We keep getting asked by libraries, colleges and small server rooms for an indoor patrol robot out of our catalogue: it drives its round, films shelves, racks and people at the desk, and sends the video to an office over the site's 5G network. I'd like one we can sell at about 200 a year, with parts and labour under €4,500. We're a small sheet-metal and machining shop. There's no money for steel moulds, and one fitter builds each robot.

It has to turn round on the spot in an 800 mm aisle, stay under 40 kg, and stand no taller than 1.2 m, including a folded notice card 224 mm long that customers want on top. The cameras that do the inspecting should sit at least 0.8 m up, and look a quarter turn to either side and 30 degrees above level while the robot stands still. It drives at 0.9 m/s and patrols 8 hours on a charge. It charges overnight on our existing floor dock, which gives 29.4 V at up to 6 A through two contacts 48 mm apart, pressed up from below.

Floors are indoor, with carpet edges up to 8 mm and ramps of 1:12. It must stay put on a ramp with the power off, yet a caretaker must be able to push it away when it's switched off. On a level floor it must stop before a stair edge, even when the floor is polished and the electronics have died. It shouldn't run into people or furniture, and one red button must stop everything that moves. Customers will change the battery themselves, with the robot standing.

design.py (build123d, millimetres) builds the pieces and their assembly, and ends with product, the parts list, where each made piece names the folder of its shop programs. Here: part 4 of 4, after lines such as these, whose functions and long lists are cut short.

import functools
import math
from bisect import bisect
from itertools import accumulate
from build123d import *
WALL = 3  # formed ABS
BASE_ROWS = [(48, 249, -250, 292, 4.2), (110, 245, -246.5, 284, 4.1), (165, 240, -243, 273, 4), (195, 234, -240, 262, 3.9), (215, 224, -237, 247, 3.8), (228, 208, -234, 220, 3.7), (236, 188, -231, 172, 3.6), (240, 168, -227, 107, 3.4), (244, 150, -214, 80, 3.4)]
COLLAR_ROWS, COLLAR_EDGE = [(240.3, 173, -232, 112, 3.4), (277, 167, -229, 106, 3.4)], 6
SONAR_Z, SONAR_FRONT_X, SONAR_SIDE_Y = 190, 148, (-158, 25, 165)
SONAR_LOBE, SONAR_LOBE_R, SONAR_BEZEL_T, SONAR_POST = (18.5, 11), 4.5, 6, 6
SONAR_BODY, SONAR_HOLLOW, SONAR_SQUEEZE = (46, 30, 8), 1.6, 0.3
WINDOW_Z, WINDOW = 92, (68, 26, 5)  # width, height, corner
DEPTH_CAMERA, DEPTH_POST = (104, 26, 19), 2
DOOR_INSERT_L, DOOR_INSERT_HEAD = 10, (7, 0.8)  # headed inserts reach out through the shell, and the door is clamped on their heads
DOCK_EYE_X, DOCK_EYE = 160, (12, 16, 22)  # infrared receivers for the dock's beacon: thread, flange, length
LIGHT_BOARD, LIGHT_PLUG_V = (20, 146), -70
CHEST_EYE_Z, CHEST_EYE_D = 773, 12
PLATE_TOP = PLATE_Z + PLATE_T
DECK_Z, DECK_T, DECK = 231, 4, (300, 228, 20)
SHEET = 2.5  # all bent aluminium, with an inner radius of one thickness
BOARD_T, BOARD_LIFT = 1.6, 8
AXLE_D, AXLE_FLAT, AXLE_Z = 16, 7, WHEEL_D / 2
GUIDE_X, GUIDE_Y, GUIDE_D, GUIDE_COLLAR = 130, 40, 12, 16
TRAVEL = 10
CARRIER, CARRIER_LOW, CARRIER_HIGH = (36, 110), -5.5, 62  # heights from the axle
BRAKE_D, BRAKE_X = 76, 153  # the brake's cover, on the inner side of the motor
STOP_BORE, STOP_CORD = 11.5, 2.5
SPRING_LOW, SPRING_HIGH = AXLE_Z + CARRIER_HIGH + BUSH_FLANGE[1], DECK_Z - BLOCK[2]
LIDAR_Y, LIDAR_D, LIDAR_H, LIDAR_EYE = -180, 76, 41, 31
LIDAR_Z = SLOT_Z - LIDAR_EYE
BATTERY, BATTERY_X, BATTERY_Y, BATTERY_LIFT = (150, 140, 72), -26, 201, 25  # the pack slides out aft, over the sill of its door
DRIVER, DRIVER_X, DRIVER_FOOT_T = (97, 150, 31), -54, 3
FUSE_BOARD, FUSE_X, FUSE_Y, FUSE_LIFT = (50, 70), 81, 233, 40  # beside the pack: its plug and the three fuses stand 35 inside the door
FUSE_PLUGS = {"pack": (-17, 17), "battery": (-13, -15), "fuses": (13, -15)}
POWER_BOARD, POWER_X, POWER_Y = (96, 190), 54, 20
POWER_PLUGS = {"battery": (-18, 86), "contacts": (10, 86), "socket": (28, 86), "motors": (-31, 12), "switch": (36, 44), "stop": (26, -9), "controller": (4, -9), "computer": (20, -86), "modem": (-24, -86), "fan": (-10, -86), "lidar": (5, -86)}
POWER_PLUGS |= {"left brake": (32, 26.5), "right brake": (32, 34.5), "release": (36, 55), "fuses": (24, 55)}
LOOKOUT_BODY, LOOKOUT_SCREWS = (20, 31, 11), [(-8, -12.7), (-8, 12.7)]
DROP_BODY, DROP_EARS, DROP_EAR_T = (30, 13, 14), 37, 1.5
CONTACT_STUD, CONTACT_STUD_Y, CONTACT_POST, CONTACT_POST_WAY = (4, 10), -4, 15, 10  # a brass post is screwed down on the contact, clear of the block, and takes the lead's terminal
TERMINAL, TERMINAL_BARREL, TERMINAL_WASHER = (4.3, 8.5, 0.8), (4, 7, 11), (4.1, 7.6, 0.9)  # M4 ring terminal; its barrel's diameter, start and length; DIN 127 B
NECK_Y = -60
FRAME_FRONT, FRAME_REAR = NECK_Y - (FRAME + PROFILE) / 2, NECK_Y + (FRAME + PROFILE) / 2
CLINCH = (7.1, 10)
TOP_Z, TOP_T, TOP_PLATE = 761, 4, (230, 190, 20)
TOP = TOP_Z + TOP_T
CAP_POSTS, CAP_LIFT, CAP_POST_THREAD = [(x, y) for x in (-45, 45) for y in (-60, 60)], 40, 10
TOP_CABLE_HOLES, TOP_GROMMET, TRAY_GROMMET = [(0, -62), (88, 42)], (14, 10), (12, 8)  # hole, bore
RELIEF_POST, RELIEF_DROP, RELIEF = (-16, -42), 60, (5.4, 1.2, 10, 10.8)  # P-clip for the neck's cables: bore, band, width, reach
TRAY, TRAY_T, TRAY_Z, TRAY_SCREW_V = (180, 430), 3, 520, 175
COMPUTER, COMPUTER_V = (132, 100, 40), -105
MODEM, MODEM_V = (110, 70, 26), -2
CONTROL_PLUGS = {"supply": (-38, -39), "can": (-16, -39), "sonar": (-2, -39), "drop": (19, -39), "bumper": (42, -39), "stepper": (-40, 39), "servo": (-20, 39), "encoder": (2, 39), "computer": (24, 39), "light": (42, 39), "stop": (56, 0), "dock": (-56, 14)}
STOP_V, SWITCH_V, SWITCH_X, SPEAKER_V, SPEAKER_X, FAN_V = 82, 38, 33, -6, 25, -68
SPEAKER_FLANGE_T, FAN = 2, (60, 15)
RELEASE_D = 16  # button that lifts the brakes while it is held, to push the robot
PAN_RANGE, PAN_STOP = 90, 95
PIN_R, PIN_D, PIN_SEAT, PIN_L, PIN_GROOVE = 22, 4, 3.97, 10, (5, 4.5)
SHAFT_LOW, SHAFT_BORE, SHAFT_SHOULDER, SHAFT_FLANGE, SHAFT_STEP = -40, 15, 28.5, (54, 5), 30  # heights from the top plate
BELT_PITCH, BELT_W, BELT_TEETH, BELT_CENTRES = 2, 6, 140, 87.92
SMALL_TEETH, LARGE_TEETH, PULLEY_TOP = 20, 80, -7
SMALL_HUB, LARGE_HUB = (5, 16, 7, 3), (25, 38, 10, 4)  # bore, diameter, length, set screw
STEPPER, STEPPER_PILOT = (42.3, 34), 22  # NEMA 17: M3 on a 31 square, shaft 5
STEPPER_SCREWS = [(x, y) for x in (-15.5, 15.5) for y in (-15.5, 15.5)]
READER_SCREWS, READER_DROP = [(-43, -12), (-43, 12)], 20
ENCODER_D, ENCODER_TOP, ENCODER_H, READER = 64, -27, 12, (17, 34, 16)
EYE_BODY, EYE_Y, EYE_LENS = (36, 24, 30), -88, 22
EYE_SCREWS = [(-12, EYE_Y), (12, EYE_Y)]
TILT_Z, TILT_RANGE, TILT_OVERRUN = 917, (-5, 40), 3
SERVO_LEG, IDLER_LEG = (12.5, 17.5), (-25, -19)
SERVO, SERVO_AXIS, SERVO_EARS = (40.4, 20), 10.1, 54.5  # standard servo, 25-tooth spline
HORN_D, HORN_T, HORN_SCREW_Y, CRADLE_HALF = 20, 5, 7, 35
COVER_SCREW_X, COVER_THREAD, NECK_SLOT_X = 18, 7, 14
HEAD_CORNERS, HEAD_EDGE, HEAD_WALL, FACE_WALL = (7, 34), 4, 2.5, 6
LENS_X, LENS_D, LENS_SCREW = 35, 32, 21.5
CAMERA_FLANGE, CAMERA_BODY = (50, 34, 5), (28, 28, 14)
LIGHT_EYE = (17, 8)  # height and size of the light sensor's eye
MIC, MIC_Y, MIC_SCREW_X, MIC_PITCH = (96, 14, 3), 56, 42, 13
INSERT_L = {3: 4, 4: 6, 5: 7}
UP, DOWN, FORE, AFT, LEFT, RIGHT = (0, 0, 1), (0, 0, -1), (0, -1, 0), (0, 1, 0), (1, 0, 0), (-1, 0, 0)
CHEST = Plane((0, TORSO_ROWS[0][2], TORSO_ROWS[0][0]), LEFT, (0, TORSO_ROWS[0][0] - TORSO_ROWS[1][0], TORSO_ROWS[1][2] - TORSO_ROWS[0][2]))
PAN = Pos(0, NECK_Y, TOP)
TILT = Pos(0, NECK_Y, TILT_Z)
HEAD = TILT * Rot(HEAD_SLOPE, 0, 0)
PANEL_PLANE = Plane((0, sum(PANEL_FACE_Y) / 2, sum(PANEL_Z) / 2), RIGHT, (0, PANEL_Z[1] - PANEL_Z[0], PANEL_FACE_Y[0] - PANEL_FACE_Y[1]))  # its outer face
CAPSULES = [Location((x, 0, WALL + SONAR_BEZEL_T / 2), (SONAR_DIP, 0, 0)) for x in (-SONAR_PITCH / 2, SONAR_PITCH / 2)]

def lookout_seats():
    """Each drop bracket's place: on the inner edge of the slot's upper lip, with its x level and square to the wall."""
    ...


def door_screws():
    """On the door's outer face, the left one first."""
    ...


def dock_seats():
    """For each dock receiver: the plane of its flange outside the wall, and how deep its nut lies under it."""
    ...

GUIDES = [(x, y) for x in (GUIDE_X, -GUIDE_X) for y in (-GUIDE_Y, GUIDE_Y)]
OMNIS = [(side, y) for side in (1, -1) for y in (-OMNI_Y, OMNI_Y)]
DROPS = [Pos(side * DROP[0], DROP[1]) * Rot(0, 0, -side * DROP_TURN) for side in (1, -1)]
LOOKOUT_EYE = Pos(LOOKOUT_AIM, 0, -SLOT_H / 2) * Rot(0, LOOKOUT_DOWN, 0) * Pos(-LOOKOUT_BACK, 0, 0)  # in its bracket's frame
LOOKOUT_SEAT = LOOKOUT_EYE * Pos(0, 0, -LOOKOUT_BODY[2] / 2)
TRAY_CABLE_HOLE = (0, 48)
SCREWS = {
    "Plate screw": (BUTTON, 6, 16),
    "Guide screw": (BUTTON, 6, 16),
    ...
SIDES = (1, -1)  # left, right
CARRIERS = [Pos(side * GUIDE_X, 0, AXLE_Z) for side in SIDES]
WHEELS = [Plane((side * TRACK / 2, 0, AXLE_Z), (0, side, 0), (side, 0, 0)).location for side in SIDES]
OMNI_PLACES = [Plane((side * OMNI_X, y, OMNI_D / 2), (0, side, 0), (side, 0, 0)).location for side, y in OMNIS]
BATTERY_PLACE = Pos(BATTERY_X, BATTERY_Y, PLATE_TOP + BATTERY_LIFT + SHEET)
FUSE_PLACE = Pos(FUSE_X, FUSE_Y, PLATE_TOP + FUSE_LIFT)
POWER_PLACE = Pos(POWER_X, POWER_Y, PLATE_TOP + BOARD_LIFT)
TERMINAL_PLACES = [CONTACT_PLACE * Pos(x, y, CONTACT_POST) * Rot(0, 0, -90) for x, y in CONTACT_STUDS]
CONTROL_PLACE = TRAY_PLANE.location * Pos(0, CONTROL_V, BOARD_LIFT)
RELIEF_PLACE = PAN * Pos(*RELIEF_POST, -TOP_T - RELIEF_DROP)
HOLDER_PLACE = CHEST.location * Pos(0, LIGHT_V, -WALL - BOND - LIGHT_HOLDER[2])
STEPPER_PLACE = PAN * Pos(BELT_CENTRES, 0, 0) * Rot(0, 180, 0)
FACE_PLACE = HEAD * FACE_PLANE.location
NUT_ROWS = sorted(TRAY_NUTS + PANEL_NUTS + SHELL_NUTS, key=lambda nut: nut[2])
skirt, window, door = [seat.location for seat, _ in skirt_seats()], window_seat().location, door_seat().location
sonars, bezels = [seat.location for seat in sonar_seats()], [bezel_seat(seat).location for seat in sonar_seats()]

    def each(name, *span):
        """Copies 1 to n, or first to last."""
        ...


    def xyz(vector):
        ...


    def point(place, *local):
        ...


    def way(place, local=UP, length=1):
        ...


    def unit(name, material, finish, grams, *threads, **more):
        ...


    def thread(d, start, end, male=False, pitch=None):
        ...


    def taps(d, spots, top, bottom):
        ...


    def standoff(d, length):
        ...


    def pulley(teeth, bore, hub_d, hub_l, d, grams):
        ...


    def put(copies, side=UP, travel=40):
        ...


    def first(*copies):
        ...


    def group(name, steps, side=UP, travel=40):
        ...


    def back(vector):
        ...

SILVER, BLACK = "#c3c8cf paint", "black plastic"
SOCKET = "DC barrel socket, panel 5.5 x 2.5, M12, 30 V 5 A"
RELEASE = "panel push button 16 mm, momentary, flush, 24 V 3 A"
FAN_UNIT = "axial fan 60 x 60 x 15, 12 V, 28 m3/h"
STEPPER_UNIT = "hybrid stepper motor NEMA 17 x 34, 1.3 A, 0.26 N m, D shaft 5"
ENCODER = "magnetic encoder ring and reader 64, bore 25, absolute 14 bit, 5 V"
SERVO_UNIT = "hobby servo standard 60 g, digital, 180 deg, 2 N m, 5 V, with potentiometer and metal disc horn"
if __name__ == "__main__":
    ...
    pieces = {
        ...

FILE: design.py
        "Brake release nut": unit(RELEASE, "brass", "nickel", 2, thread(RELEASE_D, (0, 0, 0), (0, 0, 3), pitch=1)),
        "Charge socket": unit(SOCKET, "pa6", BLACK, 3, thread(12, (0, 0, -14), (0, 0, 0), True, 1)),
        "Charge socket nut": unit(SOCKET, "brass", "nickel", 2, thread(12, (0, 0, 0), (0, 0, 4.3), pitch=1)),
        "Speaker": unit("loudspeaker 40 square with gasket, 8 ohm, 3 W", "zinc steel", "dark grey paint", 44),
        "Fan frame": unit(FAN_UNIT, "pbt", BLACK, 24),
        "Fan rotor": unit(FAN_UNIT, "pbt", "dark grey plastic", 17),
        "Chest camera": unit("wide-angle camera 1080p with infrared lamp, USB 5 V 1 W", "ABS", "dark grey plastic", 25, *taps(3, EYE_SCREWS, 0, 6)),
        "Pan stepper motor": unit(STEPPER_UNIT, "laminated steel", "black paint", 216, *taps(3, STEPPER_SCREWS, 0, -4.5)),
        "Pan stepper shaft": unit(STEPPER_UNIT, "stainless steel 303", "ground steel", 4),
        "Small pulley": pulley(SMALL_TEETH, *SMALL_HUB, 6),
        "Large pulley": pulley(LARGE_TEETH, *LARGE_HUB, 55),
        "Timing belt": unit(f"timing belt GT2, 2 mm pitch, {BELT_W} wide, endless, {BELT_PITCH * BELT_TEETH} long, {BELT_TEETH} teeth", "rubber", "black rubber", 2, flexible=True),
        "Pan encoder ring": unit(ENCODER, "aluminium", "dark grey paint", 55, thread(4, (0, 12.5, -3.5), (0, 20, -3.5))),
        "Pan encoder reader": unit(ENCODER, "pbt", BLACK, 18),
        "Tilt servo": unit(SERVO_UNIT, "pa6, glass-filled", BLACK, 58),
        "Tilt servo horn": unit(SERVO_UNIT, "aluminium", "aluminium", 5, *taps(3, [(0, -HORN_SCREW_Y), (0, HORN_SCREW_Y)], CRADLE_HALF - SERVO_LEG[1], CRADLE_HALF - SERVO_LEG[1] - HORN_T)),
        "Head camera": unit("camera module 1080p with 32 mm lens, USB 5 V 1 W", "aluminium", "#2b2623 plastic", 35, *taps(3, [(-LENS_SCREW, 0), (LENS_SCREW, 0)], 0, -CAMERA_FLANGE[2])),
        "Light sensor": unit("ambient light sensor, 8 mm eye, 5 V", "PC", "#4a5a52 plastic", 1),
        "Microphone array": unit("six-microphone array with USB hub, 5 V 1 W", "FR4", "green plastic", 12),
        "Table card": unit("folded table card 224 x 115", "card", "#3440b0 paint", 40, inside="white paint"),
        "Guide bush": unit("flanged plain bush 12 x 14 x 12, flange 20, plastic", "filled pa6 with solid lubricant", "dark grey plastic", 0.9),
        "Grommet": unit(f"rubber grommet for a 14 mm hole, 14 x 10, {TOP_T} mm panel", "rubber EPDM", "black rubber", 1.4, flexible=True),
        "Tray grommet": unit(f"rubber grommet for a 12 mm hole, 12 x 8, {TRAY_T} mm panel", "rubber", "black rubber", 1, flexible=True),
        "Deck edging": unit(f"rubber edge channel for a {DECK_T} mm panel, cut to length", "rubber EPDM", "black rubber", 14, flexible=True),
        "Cable clip": unit("nylon P-clip for a 5 mm bundle, hole 4.5", "pa6", BLACK, 0.7),
        "Circlip": unit("shaft circlip DIN 471 25 x 1.2, groove 23.9 x 1.3", "spring steel", "blackened spring steel", 1.8, flexible=True),
        "Slot nut": unit("slot nut with sprung ball for profile 20, slot 6, M5, steel", "mild steel", "zinc steel", 2.5, thread(5, (0, 0, 1.3), (0, 0, -3.3))),
        "Block pin": unit("slotted spring pin ISO 8752 4 x 16, heavy duty, 11.24 kN", "spring steel", "oiled spring steel", 0.933),
        "Battery standoff": standoff(4, BATTERY_LIFT),
        "Power board standoff": standoff(3, BOARD_LIFT),
        "Fuse board standoff": standoff(3, FUSE_LIFT),
        "Controller standoff": standoff(3, BOARD_LIFT),
        "Reader standoff": standoff(3, READER_DROP),
        "Collar standoff": standoff(4, COLLAR_ROWS[-1][0] - WALL - BASE_ROWS[-1][0]),
        "Cable clip standoff": standoff(4, RELIEF_DROP),
        "Cap standoff": unit(f"hexagon standoff M4 x {CAP_LIFT}, female-female, 7 across flats, brass", "brass", "brass", 12.8, *taps(4, [(0, 0)], 0, CAP_POST_THREAD), *taps(4, [(0, 0)], CAP_LIFT, CAP_LIFT - CAP_POST_THREAD)),
        "Contact post": unit(f"hexagon standoff M4 x {CONTACT_POST}, female-female, 7 across flats, brass", "brass", "nickel", 4.18, *taps(4, [(0, 0)], 0, CONTACT_POST / 2), *taps(4, [(0, 0)], CONTACT_POST, CONTACT_POST / 2)),
        "Contact stud": {"bought": "STUD M{}x{}".format(*CONTACT_STUD)},
        "Contact washer": unit("large or penny washer ISO7093 M3, 9 x 0.8, zinc steel", "mild steel", "zinc steel", 0.35),
        "Ring terminal": unit("tinned crimp ring terminal M4 with a long bare barrel, for 1.5 mm2", "copper", "nickel", 1.1),
        "Terminal washer": unit("spring lock washer M4, DIN 127 B, 4.1 x 7.6 x 0.9", "spring steel", "zinc steel", 0.19),
        "Clinch standoff": {"bought": f"STANDOFF M4x{CLINCH[1]}"},
        "Bump stop": {"bought": f"ORING {STOP_BORE}x{STOP_CORD}"},
        "Omni washer": {"bought": "ISO7089 M8"},
        **{f"{name} nut": {"bought": f"ISO10511 M{d}"} for name, d in (("Contact", 3), ("Speaker", 3), ("Fan", 4))},
        "Pan stop pin": unit(f"hardened dowel pin {PIN_D} m6 x {PIN_L}, steel, ISO 8734", "hardened steel, 60 HRC", "ground steel", 1),
        **{f"{joint} bearing {which} ring": {"bought": f"BEARING {size}"} for joint, size in (("Pan", 6805), ("Tilt", 625)) for which in ("inner", "outer")},
        **{f"Horn bearing {which} ring": unit("deep groove ball bearing 6705-2RS, 25 x 32 x 4", "bearing steel", "ground steel", grams) for which, grams in (("inner", 2.7), ("outer", 4.4))},
        **{f"{name} insert": {"bought": f"INSERT M{d}x{INSERT_L[d]}"} for name, d in (("Skirt", 4), ("Bar", 5), ("Light", 3), ("Cradle", 3), ("Lid", 3), ("Microphone", 3))},
        "Door insert": unit("headed heat-set insert M4 x {}, head {} x {}, knurled brass".format(DOOR_INSERT_L, *DOOR_INSERT_HEAD), "brass", "brass", 0.7, *taps(4, [(0, 0)], 0, -DOOR_INSERT_L)),
        **{name: {"bought": f"{standard} M{d}x{length}"} for name, (standard, d, length) in SCREWS.items()},
    }
    for name in ("Sonar", "Neck side"):
        pieces[f"{name} screw"]["finish"] = "stainless steel"
    running_gear = ("Plate", "Guide", "Deck", "Upright", "Top plate", "Axle cap", "Omni axle", "Driver", "Strap", "Lidar mount")
    head_drives = ("Housing", "Stepper", "Small pulley set", "Large pulley set", "Encoder set", "Yoke set", "Servo", "Saddle", "Pivot", "Tilt stop")
    for name in running_gear + head_drives:  # metal on metal, where it turns or shakes
        pieces[f"{name} screw"]["bought"] += " with thread lock"
    pieces["Front drop sensor screw"]["bought"] += " with nylon patch"

    SIDE_NAMES = ("left", "right")
    OMNI_NAMES = [f"{side} {end} omni wheel" for side in SIDE_NAMES for end in ("front", "rear")]
    bodies = {"chassis": ["Base plate-1"]}  # the fan's rotor, the switches' knobs and the omni wheels' single rollers move inside their units
    for k, side in enumerate(SIDE_NAMES):
        bushes = each("Guide bush", 2 * k + 1, 2 * k + 2) + each("Guide bush", 2 * k + 5, 2 * k + 6)
        bodies[f"{side} carrier"] = [f"Wheel carrier-{k + 1}", f"Axle cap-{k + 1}", f"Hub motor stator-{k + 1}", *bushes, *each("Axle cap screw", 4 * k + 1, 4 * k + 4)]
        bodies[f"{side} wheel"] = [f"Hub motor rotor-{k + 1}", f"Tyre-{k + 1}"]
    bodies |= {name: [f"Omni wheel-{k}", f"Omni rollers-{k}"] for k, name in enumerate(OMNI_NAMES, 1)}
    bodies["pan rotor"] = ["Pan stepper shaft-1", "Small pulley-1", "Small pulley set screw-1"]
    bodies["neck"] = [
        *(f"{name}-1" for name in ("Pan shaft", "Pan stop pin", "Bearing spacer", "Circlip", "Large pulley", "Large pulley set screw", "Pan encoder ring", "Encoder set screw", "Turntable", "Yoke", "Yoke set screw")),
        *(f"{name}-1" for name in ("Tilt servo", "Servo saddle", "Horn bearing outer ring", "Tilt bearing outer ring", "Friction washer", "Tilt stop", "Tilt stop screw")),
        *each("Pan bearing inner ring", 2) + each("Servo screw", 4) + each("Saddle screw", 4) + each("Neck cover", 2) + each("Neck cover screw", 4) + each("Neck side screw", 2),
    ]
    bodies["head"] = [
        *(f"{name}-1" for name in ("Head cradle", "Tilt servo horn", "Tilt hub", "Horn bearing inner ring", "Tilt pin", "Tilt bearing inner ring", "Head tub", "Light sensor", "Face window", "Head lid", "Microphone array", "Table card")),
        *(copy for name in ("Pivot screw", "Cradle insert", "Cradle screw", "Head camera screw", "Lid insert", "Lid screw") for copy in each(name, 4)),
        *each("Head camera", 2) + each("Microphone insert", 2) + each("Microphone screw", 2),
    ]

    door_frames = ["Left door frame-1", "Right door frame-1"]
    skirt_blocks = each("Front skirt block", 2) + door_frames
    front_bars, rear_bars = [[f"{height} {end} bar-1" for height in ("Lower", "Upper")] for end in ("front", "rear")]
    glued = {  # panes, inlay, chest layers, bumper edges, pad, felt and card are on double-sided tape
        "Base shell-1": [*skirt_blocks, *each("Drop bracket", 2), *each("Bumper edge", 2), "Base window-1"],
        "Front shell-1": [*front_bars, *each("Lap strip", 2), "Chest frame-1", "Light guide-1", "Light holder-1"],
        "Rear shell-1": rear_bars,
        "Chest frame-1": ["Chest panel-1"],
        "Chest panel-1": ["Chest trim-1"],
        "Shoulder cap-1": ["Shoulder inlay-1"],
        "Battery strap-1": ["Strap liner-1"],
        "Battery door-1": ["Battery pad-1"],
        "Head tub-1": ["Face window-1", "Light sensor-1"],
        "Head lid-1": ["Table card-1"],
        "Yoke-1": ["Friction washer-1"],
    }
    pressed = {  # the knurled inserts are melted in, and the bump stops are stretched on
        **{f"Wheel carrier-{k + 1}": [copy for copy in bodies[f"{side} carrier"] if "bush" in copy] for k, side in enumerate(SIDE_NAMES)},
        **{f"Guide-{k}": [f"Bump stop-{k}", f"Bump stop-{k + 4}"] for k in range(1, 5)},
        **{f"Front skirt block-{k}": [f"Skirt insert-{k}"] for k in (1, 2)},
        **{frame: [f"Skirt insert-{k + 2}", f"Door insert-{k}"] for k, frame in enumerate(door_frames, 1)},
        **{bar: each("Bar insert", 2 * k + 1, 2 * k + 2) for k, bar in enumerate(front_bars)},
        "Guide block-1": each("Block pin", 2),
        "Guide block-3": each("Block pin", 3, 4),
        "Deck-1": each("Clinch standoff", 4),
        "Light holder-1": each("Light insert", 2),
        "Head tub-1": each("Cradle insert", 4),
        "Head lid-1": each("Lid insert", 4) + each("Microphone insert", 2),
        "Pan shaft-1": [*each("Pan bearing inner ring", 2), "Pan stop pin-1"],
        "Yoke-1": ["Tilt bearing outer ring-1"],
        "Tilt pin-1": ["Tilt bearing inner ring-1"],
        "Tilt hub-1": ["Horn bearing inner ring-1"],
        **{f"Charging contact-{k}": [f"Contact stud-{k}"] for k in (1, 2)},
    }
    snapped = {"Service panel-1": ["Main switch-1"], "Pan shaft-1": ["Circlip-1"], "Top plate-1": each("Grommet", 2), "Electronics tray-1": ["Tray grommet-1"], "Deck-1": ["Deck edging-1"]}
    joins = [[copy, on, kind] for kind, table in (("glue", glued), ("press", pressed), ("snap", snapped)) for on, copies in table.items() for copy in copies]

    head_up, face_out, panel_out, chest_out = way(HEAD), way(FACE_PLACE), way(PANEL_PLANE.location), way(CHEST.location)
    # Service: two screws open the door in the tail; the pack's plug and the fuses stand just inside it, and the pack slides out beside them.
    # Behind the rear shell and panel lie computer, modem, controller, belt and the screws of the front shell;
    # with both shells off, collar and base shell lift up the frame and free wheels, lidar and driver.
    order = [
        first("Base plate-1"),
        put(["Guide block-1", "Guide block-3", *each("Omni block", 4), *each("Pillar", 2), "Bumper beam-1"]),
        put(each("Block pin", 4)),
        put(each("Plate screw", 18), DOWN),
        *(step for k in (1, 2) for step in group(f"skirt block {k}", [first(f"Front skirt block-{k}"), put(f"Skirt insert-{k}", DOWN)])),
        *(step for k, frame in enumerate(door_frames, 1) for step in group(f"door frame {k}", [first(frame), put(f"Skirt insert-{k + 2}", DOWN)])),
        put(each("Skirt screw", 4), DOWN),
        put(each("Bump stop", 4)),
    ]
    for k, side in enumerate(SIDE_NAMES):
        steps = [
            first(f"Wheel carrier-{k + 1}"),
            put(each("Guide bush", 2 * k + 1, 2 * k + 2), DOWN),
            put(each("Guide bush", 2 * k + 5, 2 * k + 6)),
            put([f"Hub motor stator-{k + 1}", f"Hub motor rotor-{k + 1}", f"Tyre-{k + 1}"], (SIDES[k], 0, 0), 60),
            put(f"Axle cap-{k + 1}", DOWN),
            put(each("Axle cap screw", 4 * k + 1, 4 * k + 4), UP, 80),
        ]
        order += group(f"{side} drive", steps, UP, 240)
    for k in range(1, 5):
        order += group(f"guide {k}", [first(f"Guide-{k}"), put(f"Bump stop-{k + 4}", DOWN, 130)], UP, 200)
    order += [put(each("Guide screw", 4), DOWN), put(each("Suspension spring", 4), UP, 100), put(["Guide block-2", "Guide block-4"])]  # the rods locate the upper blocks
    for k, (side, _) in enumerate(OMNIS, 1):
        order += [put(copies, (side, 0, 0), 70) for copies in ([f"Omni wheel-{k}", f"Omni rollers-{k}", f"Omni sleeve-{k}"], f"Omni washer-{k}", f"Omni axle screw-{k}")]
    order += [
        *group(
            "contacts",
            [
                first("Contact block-1"),
                *(step for k in (1, 2) for step in group(f"contact {k}", [first(f"Charging contact-{k}"), put(f"Contact stud-{k}", DOWN), put(f"Contact post-{k}")], DOWN)),
                put(each("Contact screw", 4), DOWN),
                put(each("Contact washer", 4)),
                put(each("Contact nut", 4)),
            ],
            DOWN,
        ),
        put(each("Contact block screw", 2), DOWN),
        *(put(each(name, 2)) for name in ("Ring terminal", "Terminal washer", "Terminal screw")),
        *group("lidar", [first("Lidar mount-1"), put("Lidar scanner-1"), put(each("Lidar screw", 4), DOWN, 80)], UP, 200),
        put(["Motor driver-1", *each("Drop sensor", 2), *each("Power board standoff", 6), *each("Battery standoff", 4)], UP, 200),
        put(["Power board-1", "Battery tray-1"], UP, 200),
        *group("strap", [first("Battery strap-1"), put("Strap liner-1", DOWN, 90)], UP, 200),
        put(each("Lidar mount screw", 4) + each("Driver screw", 4) + each("Strap screw", 4) + each("Drop sensor screw", 4) + each("Power board screw", 6), UP, 200),
        put(each("Fuse board standoff", 3), UP, 200),
        put("Fuse board-1", UP, 200),
        put(each("Fuse board screw", 3), UP, 200),
    ]
    steps = [first("Deck-1"), put("Deck edging-1"), put(each("Clinch standoff", 4), DOWN), put(each("Upright", 4)), put(each("Upright screw", 4), DOWN)]
    order += [*group("frame", steps, UP, 90), put(each("Deck screw", 10))]
    steps = [first("Base shell-1")]
    for k, place in enumerate(sonars, 1):
        steps += [put(f"Sonar-{k}", way(place * CAPSULES[0], DOWN), 30), put(f"Sonar bezel-{k}", way(place * CAPSULES[0])), put(each("Sonar screw", 2 * k - 1, 2 * k), way(place))]
    for k, place in enumerate(lookout_seats(), 1):
        seat = way(place * LOOKOUT_SEAT)
        steps += group(f"lookout {k}", [first(f"Drop bracket-{k}"), put(f"Front drop sensor-{k}", seat), put(each("Front drop sensor screw", 2 * k - 1, 2 * k), back(seat))], way(place, RIGHT))
    steps += [put("Depth camera-1", way(window, DOWN), 30), put([*each("Depth camera screw", 2), "Base window-1"], way(window))]
    for k, (seat, _) in enumerate(dock_seats(), 1):
        steps += [put(f"Dock receiver-{k}", way(seat.location)), put(f"Dock receiver nut-{k}", way(seat.location, DOWN))]
    steps += [put("Bumper edge-1", FORE, 300), put("Bumper edge-2", AFT, 300)]
    order += [
        *group("base cover", steps, UP, 740),
        *(put(f"Door insert-{k}", way(place)) for k, place in enumerate(door_screws(), 1)),  # melted into the frame until the head is flush with the shell
        put(each("Collar standoff", 4)),
        put("Collar-1", UP, 540),
        put(each("Collar screw", 4)),
        *(put(each("Slot nut", k, k + 1), UP, TOP_Z - NUT_ROWS[k][2] + 10) for k in range(1, len(NUT_ROWS), 2)),
        *group(
            "electronics",
            [
                first("Electronics tray-1"),
                put("Tray grommet-1", FORE),
                put(["Computer-1", "Modem-1", *each("Controller standoff", 4)], AFT),
                put(each("Unit screw", 8), FORE),
                put("Controller board-1", AFT, 80),
                put(each("Controller screw", 4), AFT, 80),
                *(step for k, bar in enumerate(front_bars) for step in group(f"front bar {k + 1}", [first(bar), put(each("Bar insert", 2 * k + 1, 2 * k + 2), AFT)], FORE)),
                put(each("Front shell screw", 4), AFT),
            ],
            FORE,
            120,
        ),
        put(each("Tray screw", 4), FORE),
        *group(
            "pan drive",
            [
                first("Pan housing-1"),
                *group("pan shaft", [first("Pan shaft-1"), put("Pan stop pin-1")], UP, 90),
                put(["Pan bearing outer ring-2", "Pan bearing inner ring-2"], DOWN, 80),  # each is pressed by its inner ring
                put("Bearing spacer-1", DOWN, 80),
                put(["Pan bearing outer ring-1", "Pan bearing inner ring-1"], DOWN, 80),
                put("Circlip-1", DOWN, 50),
                put("Top plate-1", DOWN, 50),
                put(each("Grommet", 2), DOWN, 20),
                put([*each("Housing screw", 4), "Chest camera-1"], UP, 80),
                put(["Pan stepper motor-1", "Pan stepper shaft-1"], UP, 80),
                put(each("Stepper screw", 4) + each("Chest camera screw", 2) + each("Reader standoff", 2), DOWN, 50),
                put(["Large pulley-1", "Small pulley-1"], DOWN, 50),
                {"put": ["Timing belt-1"], "in_place": "wound"},  # looped over both pulleys with the stepper slid inward
                put("Pan encoder ring-1", DOWN),
                put(["Large pulley set screw-1", "Small pulley set screw-1", "Encoder set screw-1"], AFT, 100),
                put("Pan encoder reader-1", DOWN),
                put([*each("Reader screw", 2), "Cable clip standoff-1"], DOWN),
            ],
            UP,
            60,
        ),
        put(each("Top plate screw", 4)),
        *group("shoulder", [first("Shoulder cap-1"), put(each("Cap standoff", 4), DOWN), put(each("Cap screw", 4)), put("Shoulder inlay-1")], UP, 80),
        put(each("Cap post screw", 4), DOWN),
        put("Turntable-1"),
        *group(
            "head and neck",
            [
                first("Yoke-1"),
                put(["Tilt bearing outer ring-1", "Tilt bearing inner ring-1"], RIGHT),  # pressed by its outer ring
                put("Friction washer-1", RIGHT),
                put("Tilt pin-1", RIGHT),  # an anvil backs the inner ring through the servo's empty window
                put(["Tilt servo-1", "Tilt servo horn-1"], LEFT, 50),
                put(each("Servo screw", 4), LEFT),
                put("Servo saddle-1", LEFT),
                *group("tilt hub", [first("Tilt hub-1"), put(["Horn bearing outer ring-1", "Horn bearing inner ring-1"], LEFT)], LEFT),  # pressed on the bench, then slid in by hand
                put(each("Saddle screw", 4), LEFT),
                put("Yoke set screw-1", AFT),
                put("Neck cover-1", FORE),
                put("Neck cover-2", AFT),
                put(each("Neck cover screw", 2), FORE),
                put(each("Neck cover screw", 3, 4), AFT),
                put("Head cradle-1", head_up, 60),
                put(each("Pivot screw", 2), LEFT),
                put([*each("Pivot screw", 3, 4), "Tilt stop-1"], RIGHT),
                put("Tilt stop screw-1", RIGHT),
                *group(
                    "head tub",
                    [
                        first("Head tub-1"),
                        put(each("Cradle insert", 4), head_up),
                        {"put": [*each("Head camera", 2), "Light sensor-1"], "path": [way(FACE_PLACE, DOWN, FACE_WALL + 1), way(FACE_PLACE, AFT, 70)]},
                        put(each("Head camera screw", 4), face_out),
                        put("Face window-1", face_out),
                    ],
                    DOWN,
                    170,
                ),
                put(each("Cradle screw", 4), head_up),
                put("Neck side screw-1", LEFT),  # their heads are wider than the tub's opening, which has passed by now
                put("Neck side screw-2", RIGHT),
                *group(
                    "head lid",
                    [first("Head lid-1"), put(each("Lid insert", 4) + each("Microphone insert", 2), back(head_up)), put("Microphone array-1", back(head_up)), put(each("Microphone screw", 2), back(head_up))],
                    head_up,
                ),
                put(each("Lid screw", 4), back(head_up), 80),
            ],
        ),
        put("Cable clip-1", DOWN, 20),  # closed round the head's leads, once they are plugged in
        put("Cable clip screw-1", DOWN, 20),
        *group(
            "service panel",
            [
                first("Service panel-1"),
                put(["Stop button body-1", "Stop button head-1"], panel_out),
                put(["Main switch-1", "Brake release button-1", "Charge socket-1"], panel_out),
                put(["Stop button nut-1", "Brake release nut-1", "Charge socket nut-1", *each("Speaker", 2)], back(panel_out), 70),
                put("Stop button contacts-1", back(panel_out), 70),
                put(["Fan frame-1", "Fan rotor-1"], back(panel_out), 70),
                put(each("Speaker screw", 8) + each("Fan screw", 4), panel_out),
                put(each("Speaker nut", 8) + each("Fan nut", 4), back(panel_out), 70),
            ],
            AFT,
            70,
        ),
        put(each("Panel screw", 4), AFT),
        put(rear_bars, AFT),
        put(each("Rear shell screw", 4), AFT, 90),
        *group(
            "front cover",
            [
                first("Front shell-1"),
                put("Light holder-1", AFT, 150),
                put(each("Light insert", 2), back(chest_out), 150),
                put("Light board-1", back(chest_out), 150),
                put(each("Light board screw", 2), back(chest_out), 150),
                put(each("Lap strip", 2), AFT),
                *(put(f"{name}-1", chest_out) for name in ("Chest frame", "Chest panel", "Chest trim", "Light guide")),
            ],
            FORE,
            180,
        ),
        put("Rear shell-1", AFT, 220),
        put("Battery-1", AFT, 180),
        *group("door", [first("Battery door-1"), put("Battery pad-1", way(door, DOWN))], way(door)),
        *(put(f"Door screw-{k}", way(place)) for k, place in enumerate(door_screws(), 1)),
        put("Table card-1", head_up),
    ]

    def lead(d, *corners, finish="black rubber"):
        """A cable along straight runs with rounded corners. A corner on another body than the chassis begins with that body's name."""
        on = [c[0] if isinstance(c[0], str) else "chassis" for c in corners]
        at = [Vector(*c[-3:]) for c in corners]
        runs = [(b - a).normalized() for a, b in zip(at, at[1:])]
        through = [(on[0], at[0], runs[0])]
        for body, corner, before, after in zip(on[1:], at[1:], runs, runs[1:]):
            cut = max(3.4 * d * math.tan(math.radians(before.get_angle(after)) / 2), d)
            through += [(body, corner - before * cut, before), (body, corner + after * cut, after)]
        return {"d": d, "finish": finish, "through": [[body, xyz(p), xyz(v)] for body, p, v in (*through, (on[-1], at[-1], runs[-1]))]}

    def from_power(name, z, place=POWER_PLACE, plugs=POWER_PLUGS):
        """Straight up from a plug of the power board."""
        x, y, top = point(place, *plugs[name], PLUG_H)
        return (x, y, top), (x, y, z)

    def from_fuses(name, z):
        return from_power(name, z, FUSE_PLACE, FUSE_PLUGS)

    def to_controller(name, y):
        """Straight into a plug of the controller, from so far behind it."""
        x, face, z = point(CONTROL_PLACE, *CONTROL_PLUGS[name], PLUG_H)
        return (x, y, z), (x, face, z)

    def to_panel(x, v, deep, y):
        end = point(PANEL_PLANE.location, x, v, -deep)
        return (end[0], y, end[2]), end

    def riser(x, y, top):
        """Up through the deck."""
        return (x, y, DECK_Z - 20), (x, y, top)

    def under_computer(x):
        return (x, UNIT_Y, COMPUTER_LOW - 45), (x, UNIT_Y, COMPUTER_LOW)

    def over_computer(x):
        return (x, -95, COMPUTER_HIGH + 14), (x, UNIT_Y, COMPUTER_HIGH + 14), (x, UNIT_Y, COMPUTER_HIGH)

    def head(*local):
        return "head", *point(HEAD, *local)

    PLUG_H, DRIVER_TOP, UNIT_Y = 8, PLATE_TOP + DRIVER[2], FRAME_FRONT + 33
    COMPUTER_LOW, COMPUTER_HIGH = [TRAY_Z + COMPUTER_V + v * COMPUTER[1] / 2 for v in (-1, 1)]
    AXLE_END, SHAFT_END, DROP_TOP = GUIDE_X - CARRIER[0] / 2, TOP + SHAFT_LOW, PLATE_TOP + DROP_BODY[2]
    RED, GREY = "red plastic", "grey plastic"
    clip_x, _, clip_z = point(RELIEF_PLACE, RELIEF[3], 0, -RELIEF[0] / 2 - RELIEF[1])
    light_plug = point(HOLDER_PLACE, 0, LIGHT_PLUG_V, -PLUG_H)

    # Rails, all from the power board, behind the pack's protection board and the fuse board's 20 A; all but drive, head and charge also behind its 5 A, the main switch and a transistor that the processor holds on:
    #   drive  25.9 V 12 A  through two relays in series, the second bridged by a precharge resistor -> motor driver -> each hub motor (phases, Hall sensors and encoder in one cable)
    #   head   25.9 V 1 A   behind the same relays and a resettable fuse -> controller -> its stepper driver -> pan stepper, and its 5 V 3 A step-down -> tilt servo
    #   brakes 25.9 V 1 A   for a quarter second, then 13.7 V 0.5 A from a step-down: through the stop button and their own transistor -> the brake of each hub motor
    #   12 V   3 A          step-down -> computer
    #   12 V   3 A          second step-down -> modem, and through a third relay -> fan, and a 5 V 1 A step-down -> lidar
    #   5 V    1 A          the controller's own converter -> processor, pan encoder, sonars, drop sensors, bumpers, dock receivers, light board
    #   USB    5 V 2 A      computer -> depth camera, chest camera, and the hub in the head -> microphones, cameras, light sensor
    #   charge 29.4 V       dock contacts 6 A, or socket 3 A -> diodes -> 10 A fuse -> pack; each tells the controller that a charger is there
    # It takes 66 W driving and 48 W standing on its brakes with the head at work: 61 W on a patrol that drives 70 % of the time.
    # On the dock the processor stops both 12 V converters, and the pack takes its 20 Ah in 3.4 h (4.4 h awake). At 23 V it switches the robot off, until the main switch is worked again.
    # The stop button's first contact feeds the coils of all three relays and both brakes: it cuts all four drives, fan and lidar at once, and the springs brake the wheels.
    # Its second tells the controller, which waits for a new start. Relays and brakes are held on only while the processor keeps pulsing a watchdog,
    # and the processor reads the switched rail at each start to find a welded contact.
    # The release button feeds the brakes, and nothing else, straight from the 5 A fuse: it works with the stop pressed and the main switch off, and from a charger if the pack is flat.
    # On each board, plugs with unlike pins differ in series or pin count, so that their leads can't be swapped.
    # Plugs and the ties that bundle the fixed runs to the frame are not drawn
    cables = [
        *(lead(3.5, point(BATTERY_PLACE, BATTERY[0] / 2, y, 58), *from_fuses("pack", BATTERY_PLACE.position.Z + 58)[::-1], finish=finish) for y, finish in ((60, RED), (56, BLACK))),
        lead(7, *from_fuses("battery", 160), *from_power("battery", 160)[::-1], finish=RED),
        lead(5, *from_fuses("fuses", 125), *from_power("fuses", 125)[::-1], finish=RED),
        lead(7, *from_power("motors", 100), (DRIVER_X + 22, 14, 100), (DRIVER_X + 22, 14, DRIVER_TOP), finish=RED),

        lead(6, ("left carrier", AXLE_END, 0, AXLE_Z), ("left carrier", AXLE_END - 22, 0, AXLE_Z), (AXLE_END - 22, 0, 165), (DRIVER_X + 4, -20, 165), (DRIVER_X + 4, -20, DRIVER_TOP)),
        lead(6, ("right carrier", -AXLE_END, 0, AXLE_Z), ("right carrier", 22 - AXLE_END, 0, AXLE_Z), (22 - AXLE_END, 0, 165), (DRIVER_X - 14, 50, 165), (DRIVER_X - 14, 50, DRIVER_TOP)),
        *(
            lead(3, *[(f"{name} carrier", side * x, 0, AXLE_Z + 33) for x in (BRAKE_X, AXLE_END - 10)], (side * (AXLE_END - 10), 20, 178), *from_power(f"{name} brake", 178)[::-1], finish="yellow plastic")
            for side, name in zip(SIDES, SIDE_NAMES)
        ),
        *(
            lead(2.4, *[point(place, x, 0, 2.2) for x in (sum(TERMINAL_BARREL[1:]), 50)], *[(POWER_X + 10 + 3 * side, 122, z) for z in (52, 95)], *from_power("contacts", 95)[::-1], finish=finish)
            for side, place, finish in zip(SIDES, TERMINAL_PLACES, (BLACK, RED))
        ),
        lead(5, *from_power("socket", 150), *riser(10, -12, 400), (-SWITCH_X, -12, 450), *to_panel(SWITCH_X, SWITCH_V, 18, -12)),
        lead(4, *from_power("switch", 140), *riser(30, -12, 400), (SWITCH_X, -12, 450), *to_panel(-SWITCH_X, SWITCH_V, 21, -12)),
        lead(4, *from_power("stop", 140), *riser(40, -24, 400), (5, -24, 450), *to_panel(-5, STOP_V - 14, 47, -24), finish="yellow plastic"),
        lead(4, *from_power("release", 130), *riser(20, -30, 400), (-12, -30, 450), *to_panel(0, SWITCH_V, 33, -30), finish="yellow plastic"),  # two cores, as for the other switches
        lead(4, *to_controller("stop", -90)[::-1], *to_panel(5, STOP_V + 14, 47, -24), finish="yellow plastic"),
        lead(3, *from_power("fan", 140), *riser(48, -40, 400), *to_panel(-26, FAN_V - 12, SHEET + FAN[1], -10)),
        lead(5, *from_power("computer", 140), *riser(40, -90, 280), *under_computer(50), finish=RED),
        lead(4, *from_power("modem", 140), *riser(50, -70, 400), (48, -70, TRAY_Z - 25), (48, FRAME_FRONT + MODEM[2], TRAY_Z - 25), finish=RED),
        lead(5, *from_power("controller", 140), *riser(30, -60, 400), *to_controller("supply", -60), finish=RED),
        lead(4, (DRIVER_X + 40, -50, DRIVER_TOP), (DRIVER_X + 40, -50, 140), *riser(20, -60, 400), *to_controller("can", -60), finish=GREY),
        lead(4, (0, LIDAR_Y + LIDAR_D / 2, LIDAR_Z + 9), (0, -110, LIDAR_Z + 9), *riser(0, -110, 280), *under_computer(10)),
        lead(2.5, *from_power("lidar", LIDAR_Z + 3), (0, -110, LIDAR_Z + 3), (0, LIDAR_Y + LIDAR_D / 2, LIDAR_Z + 3), finish=RED),
        lead(4, point(window, 49, -5, -WALL - DEPTH_POST - DEPTH_CAMERA[2]), (49, -110, WINDOW_Z - 5), *riser(24, -110, 280), *under_computer(30)),
        *({"d": 3, "finish": GREY, "through": [["chassis", point(place, x * SONAR_BODY[0] / 2, 0, -10), way(place, LEFT)] for place, x in ((a, 1), (b, -1))]} for a, b in zip(sonars, sonars[1:])),
        lead(3, point(sonars[1], 0, 0, -SONAR_POST - SONAR_BODY[2]), (-10, -100, SONAR_Z - 15), *riser(-10, -100, 280), (4, -55, 400), *to_controller("sonar", -55), finish=GREY),
        *(
            lead(4, *[point(place * LOOKOUT_EYE, x, 0, 0) for x in (-LOOKOUT_BODY[0], -70)], (side * 35, -95, 190), *riser(side * 35, -95, 280), (-19, -60, 400), *to_controller("drop", -60), finish=GREY)
            for side, place in zip(SIDES, lookout_seats())
        ),
        *(
            lead(3, *[point(place, 0, 0, z) for z in (DROP_TOP, 115)], *[(side * 118, 120, z) for z in (115, 186)], (side * 21, -20, 186), *riser(side * 21, -20, 280), (-19, -50, 400), *to_controller("drop", -50), finish=GREY)
            for side, place in zip(SIDES, DROPS)
        ),
        *(
            lead(2.5, *[point(seat.location, 0, 0, -deep) for deep in (DOCK_EYE[2], 50)], *[(side * 110, 135, z) for z in (100, 198)], (side * 8, -34, 198), *riser(side * 8, -34, 400), *to_controller("dock", -70), finish=GREY)
            for side, (seat, _) in zip(SIDES, dock_seats())
        ),
        lead(2.5, (0, BASE_ROWS[0][2], 46), (0, -240, 46), (0, -240, 64), (-25, -100, 64), *riser(-48, -80, 400), *to_controller("bumper", -60), finish=GREY),
        lead(2.5, (-150, BASE_ROWS[0][3] - 9, 46), (-150, 205, 46), (-150, 205, 150), (-45, -30, 195), *riser(-45, -30, 400), *to_controller("bumper", -45), finish=GREY),
        lead(3.5, *to_controller("computer", -60)[::-1], (-28, -60, COMPUTER_HIGH + 14), *over_computer(-28)[1:]),
        lead(3.5, (-48, FRAME_FRONT + MODEM[2], TRAY_Z - 15), (-48, -90, TRAY_Z - 15), (-48, -90, COMPUTER_HIGH + 14), *over_computer(-48)[1:], finish="blue plastic"),
        *(lead(2.5, *to_panel(x, SPEAKER_V, SHEET + 20, 0)[::-1], *over_computer(-x * 0.8)) for x in (-SPEAKER_X, SPEAKER_X)),
        lead(3.5, (0, NECK_Y + EYE_Y + EYE_BODY[1] / 2, CHEST_EYE_Z), (0, NECK_Y + TOP_CABLE_HOLES[0][1], CHEST_EYE_Z), (0, NECK_Y + TOP_CABLE_HOLES[0][1], 735), (8, -95, 715), *over_computer(6)),
        lead(3, light_plug, (0, -170, light_plug[2]), (0, -170, TRAY_Z + TRAY_CABLE_HOLE[1]), (0, -105, TRAY_Z + TRAY_CABLE_HOLE[1]), *to_controller("light", -105)),
        lead(3.5, point(PAN, BELT_CENTRES, STEPPER[0] / 2, 29), point(PAN, *TOP_CABLE_HOLES[1], 29), point(PAN, *TOP_CABLE_HOLES[1], -55), *to_controller("stepper", -90)),
        lead(3, point(PAN, -43, 0, -TOP_T - READER_DROP - READER[2]), point(PAN, -43, 0, -65), *to_controller("encoder", -90), finish=GREY),
        lead(
            1.3,
            *[("neck", x, NECK_Y + y, TILT_Z + z) for x, y, z in ((-5, 0, SERVO_AXIS), (-5, 0, 16), (-5, 13, 16), (-5, 13, -40), (3, 2, -62), (3, 2, SHAFT_END - TILT_Z - 4))],
            *[(clip_x + 1.9, y, clip_z) for y in (NECK_Y, -114)],
            *to_controller("servo", -114),
            finish=RED,
        ),
        lead(
            3.5,
            head(-NECK_SLOT_X, MIC_Y - MIC[1] / 2, 43),
            head(-NECK_SLOT_X, 20, 43),
            *[("neck", x, NECK_Y, TILT_Z + z) for x, z in ((-NECK_SLOT_X, 16), (-NECK_SLOT_X, -38), (-2.5, -62), (-2.5, SHAFT_END - TILT_Z - 4))],
            *[(clip_x - 0.8, y, z) for y, z in ((NECK_Y, clip_z), (-120, clip_z), (-120, COMPUTER_HIGH))],
        ),
        *(lead(2.5, ("head", *point(FACE_PLACE, side * LENS_X, 0, -FACE_WALL - CAMERA_BODY[2])), head(side * LENS_X, -54, 4), head(side * 30, -54, 43), head(side * 30, MIC_Y - MIC[1] / 2, 43)) for side in SIDES),
        lead(1.5, ("head", *point(FACE_PLACE, 0, LIGHT_EYE[0], -FACE_WALL - 4)), head(0, -60, 25), head(0, -60, 43), head(0, MIC_Y - MIC[1] / 2, 43)),
    ]

    joints, stops, springs, drives = [], [], [], []
    for k, side in enumerate(SIDE_NAMES):
        joints += [
            {"name": f"{side} suspension", "type": "slide", "on": "chassis", "moves": f"{side} carrier", "at": point(CARRIERS[k], 0, 0, 0), "axis": UP, "range": [-TRAVEL, TRAVEL]},  # the floor holds it at 0
            {"name": f"{side} wheel", "type": "hinge", "on": f"{side} carrier", "moves": f"{side} wheel", "at": point(WHEELS[k], 0, 0, 0), "axis": LEFT},
        ]
        stops += [{"joint": f"{side} suspension", "at": at, "between": [f"Guide bush-{2 * k + n}", f"Bump stop-{2 * k + n}"]} for at, n in ((-TRAVEL, 1), (TRAVEL, 5))]
        springs += [{"copy": f"Suspension spring-{n + 1}", "from": [f"{side} carrier", [*GUIDES[n], SPRING_LOW]], "to": ["chassis", [*GUIDES[n], SPRING_HIGH]]} for n in (2 * k, 2 * k + 1)]
        drives += [{"joint": f"{side} wheel", "by": [f"Hub motor stator-{k + 1}", f"Hub motor rotor-{k + 1}"], "rated": 3, "peak": 6, "speed": 606, "brake": True}]
    joints += [{"name": name, "type": "hinge", "on": "chassis", "moves": name, "at": point(place, 0, 0, 0), "axis": LEFT} for name, place in zip(OMNI_NAMES, OMNI_PLACES)]
    joints += [
        {"name": "pan", "type": "hinge", "on": "chassis", "moves": "neck", "at": point(PAN, 0, 0, 0), "axis": UP, "range": [-PAN_RANGE, PAN_RANGE]},
        {"name": "pan motor", "type": "hinge", "on": "chassis", "moves": "pan rotor", "at": point(STEPPER_PLACE, 0, 0, 0), "axis": UP},
        {"name": "tilt", "type": "hinge", "on": "neck", "moves": "head", "at": point(TILT, 0, 0, 0), "axis": RIGHT, "range": list(TILT_RANGE)},
    ]
    drives += [
        {"joint": "pan", "by": ["Pan stepper motor-1", "Pan stepper shaft-1"], "rated": 0.5, "peak": 1, "speed": 60},
        {"joint": "tilt", "by": ["Tilt servo-1", "Tilt servo horn-1"], "rated": 0.65, "peak": 1.5, "speed": 45},
    ]

    product = {
        "name": "Indoor patrol robot",
        "yearly": 200,
        "pieces": pieces,
        "bodies": bodies,
        "joins": joins,
        "joints": joints,
        "stops": stops,
        "springs": springs,
        "couples": [{"follows": "pan motor", "drive": "pan", "between": ["Small pulley-1", "Large pulley-1"], "belt": "Timing belt-1"}],
        "rolls": {
            "along": FORE,
            "wheels": [[f"{side} wheel", f"Tyre-{k}"] for k, side in enumerate(SIDE_NAMES, 1)] + [[name, f"Omni rollers-{k}"] for k, name in enumerate(OMNI_NAMES, 1)],
        },
        "drives": drives,
        "cables": cables,
        "order": order,
        "show": [
            {"light": True, "seconds": 0.5},
            {"move": {"roll": 500, "tilt": 25}, "seconds": 1.5},
            {"move": {"pan": 80}, "seconds": 1.4},
            {"move": {"tilt": 40}, "seconds": 0.5},
            {"move": {"pan": -80, "tilt": 10, "roll": 800}, "seconds": 2.7},
            {"move": {"pan": 0, "tilt": 0}, "seconds": 1.4},
        ],
        "spec": {"grams": 35000, "volts": 25.9, "watts": 61, "run_hours": 8},
    }
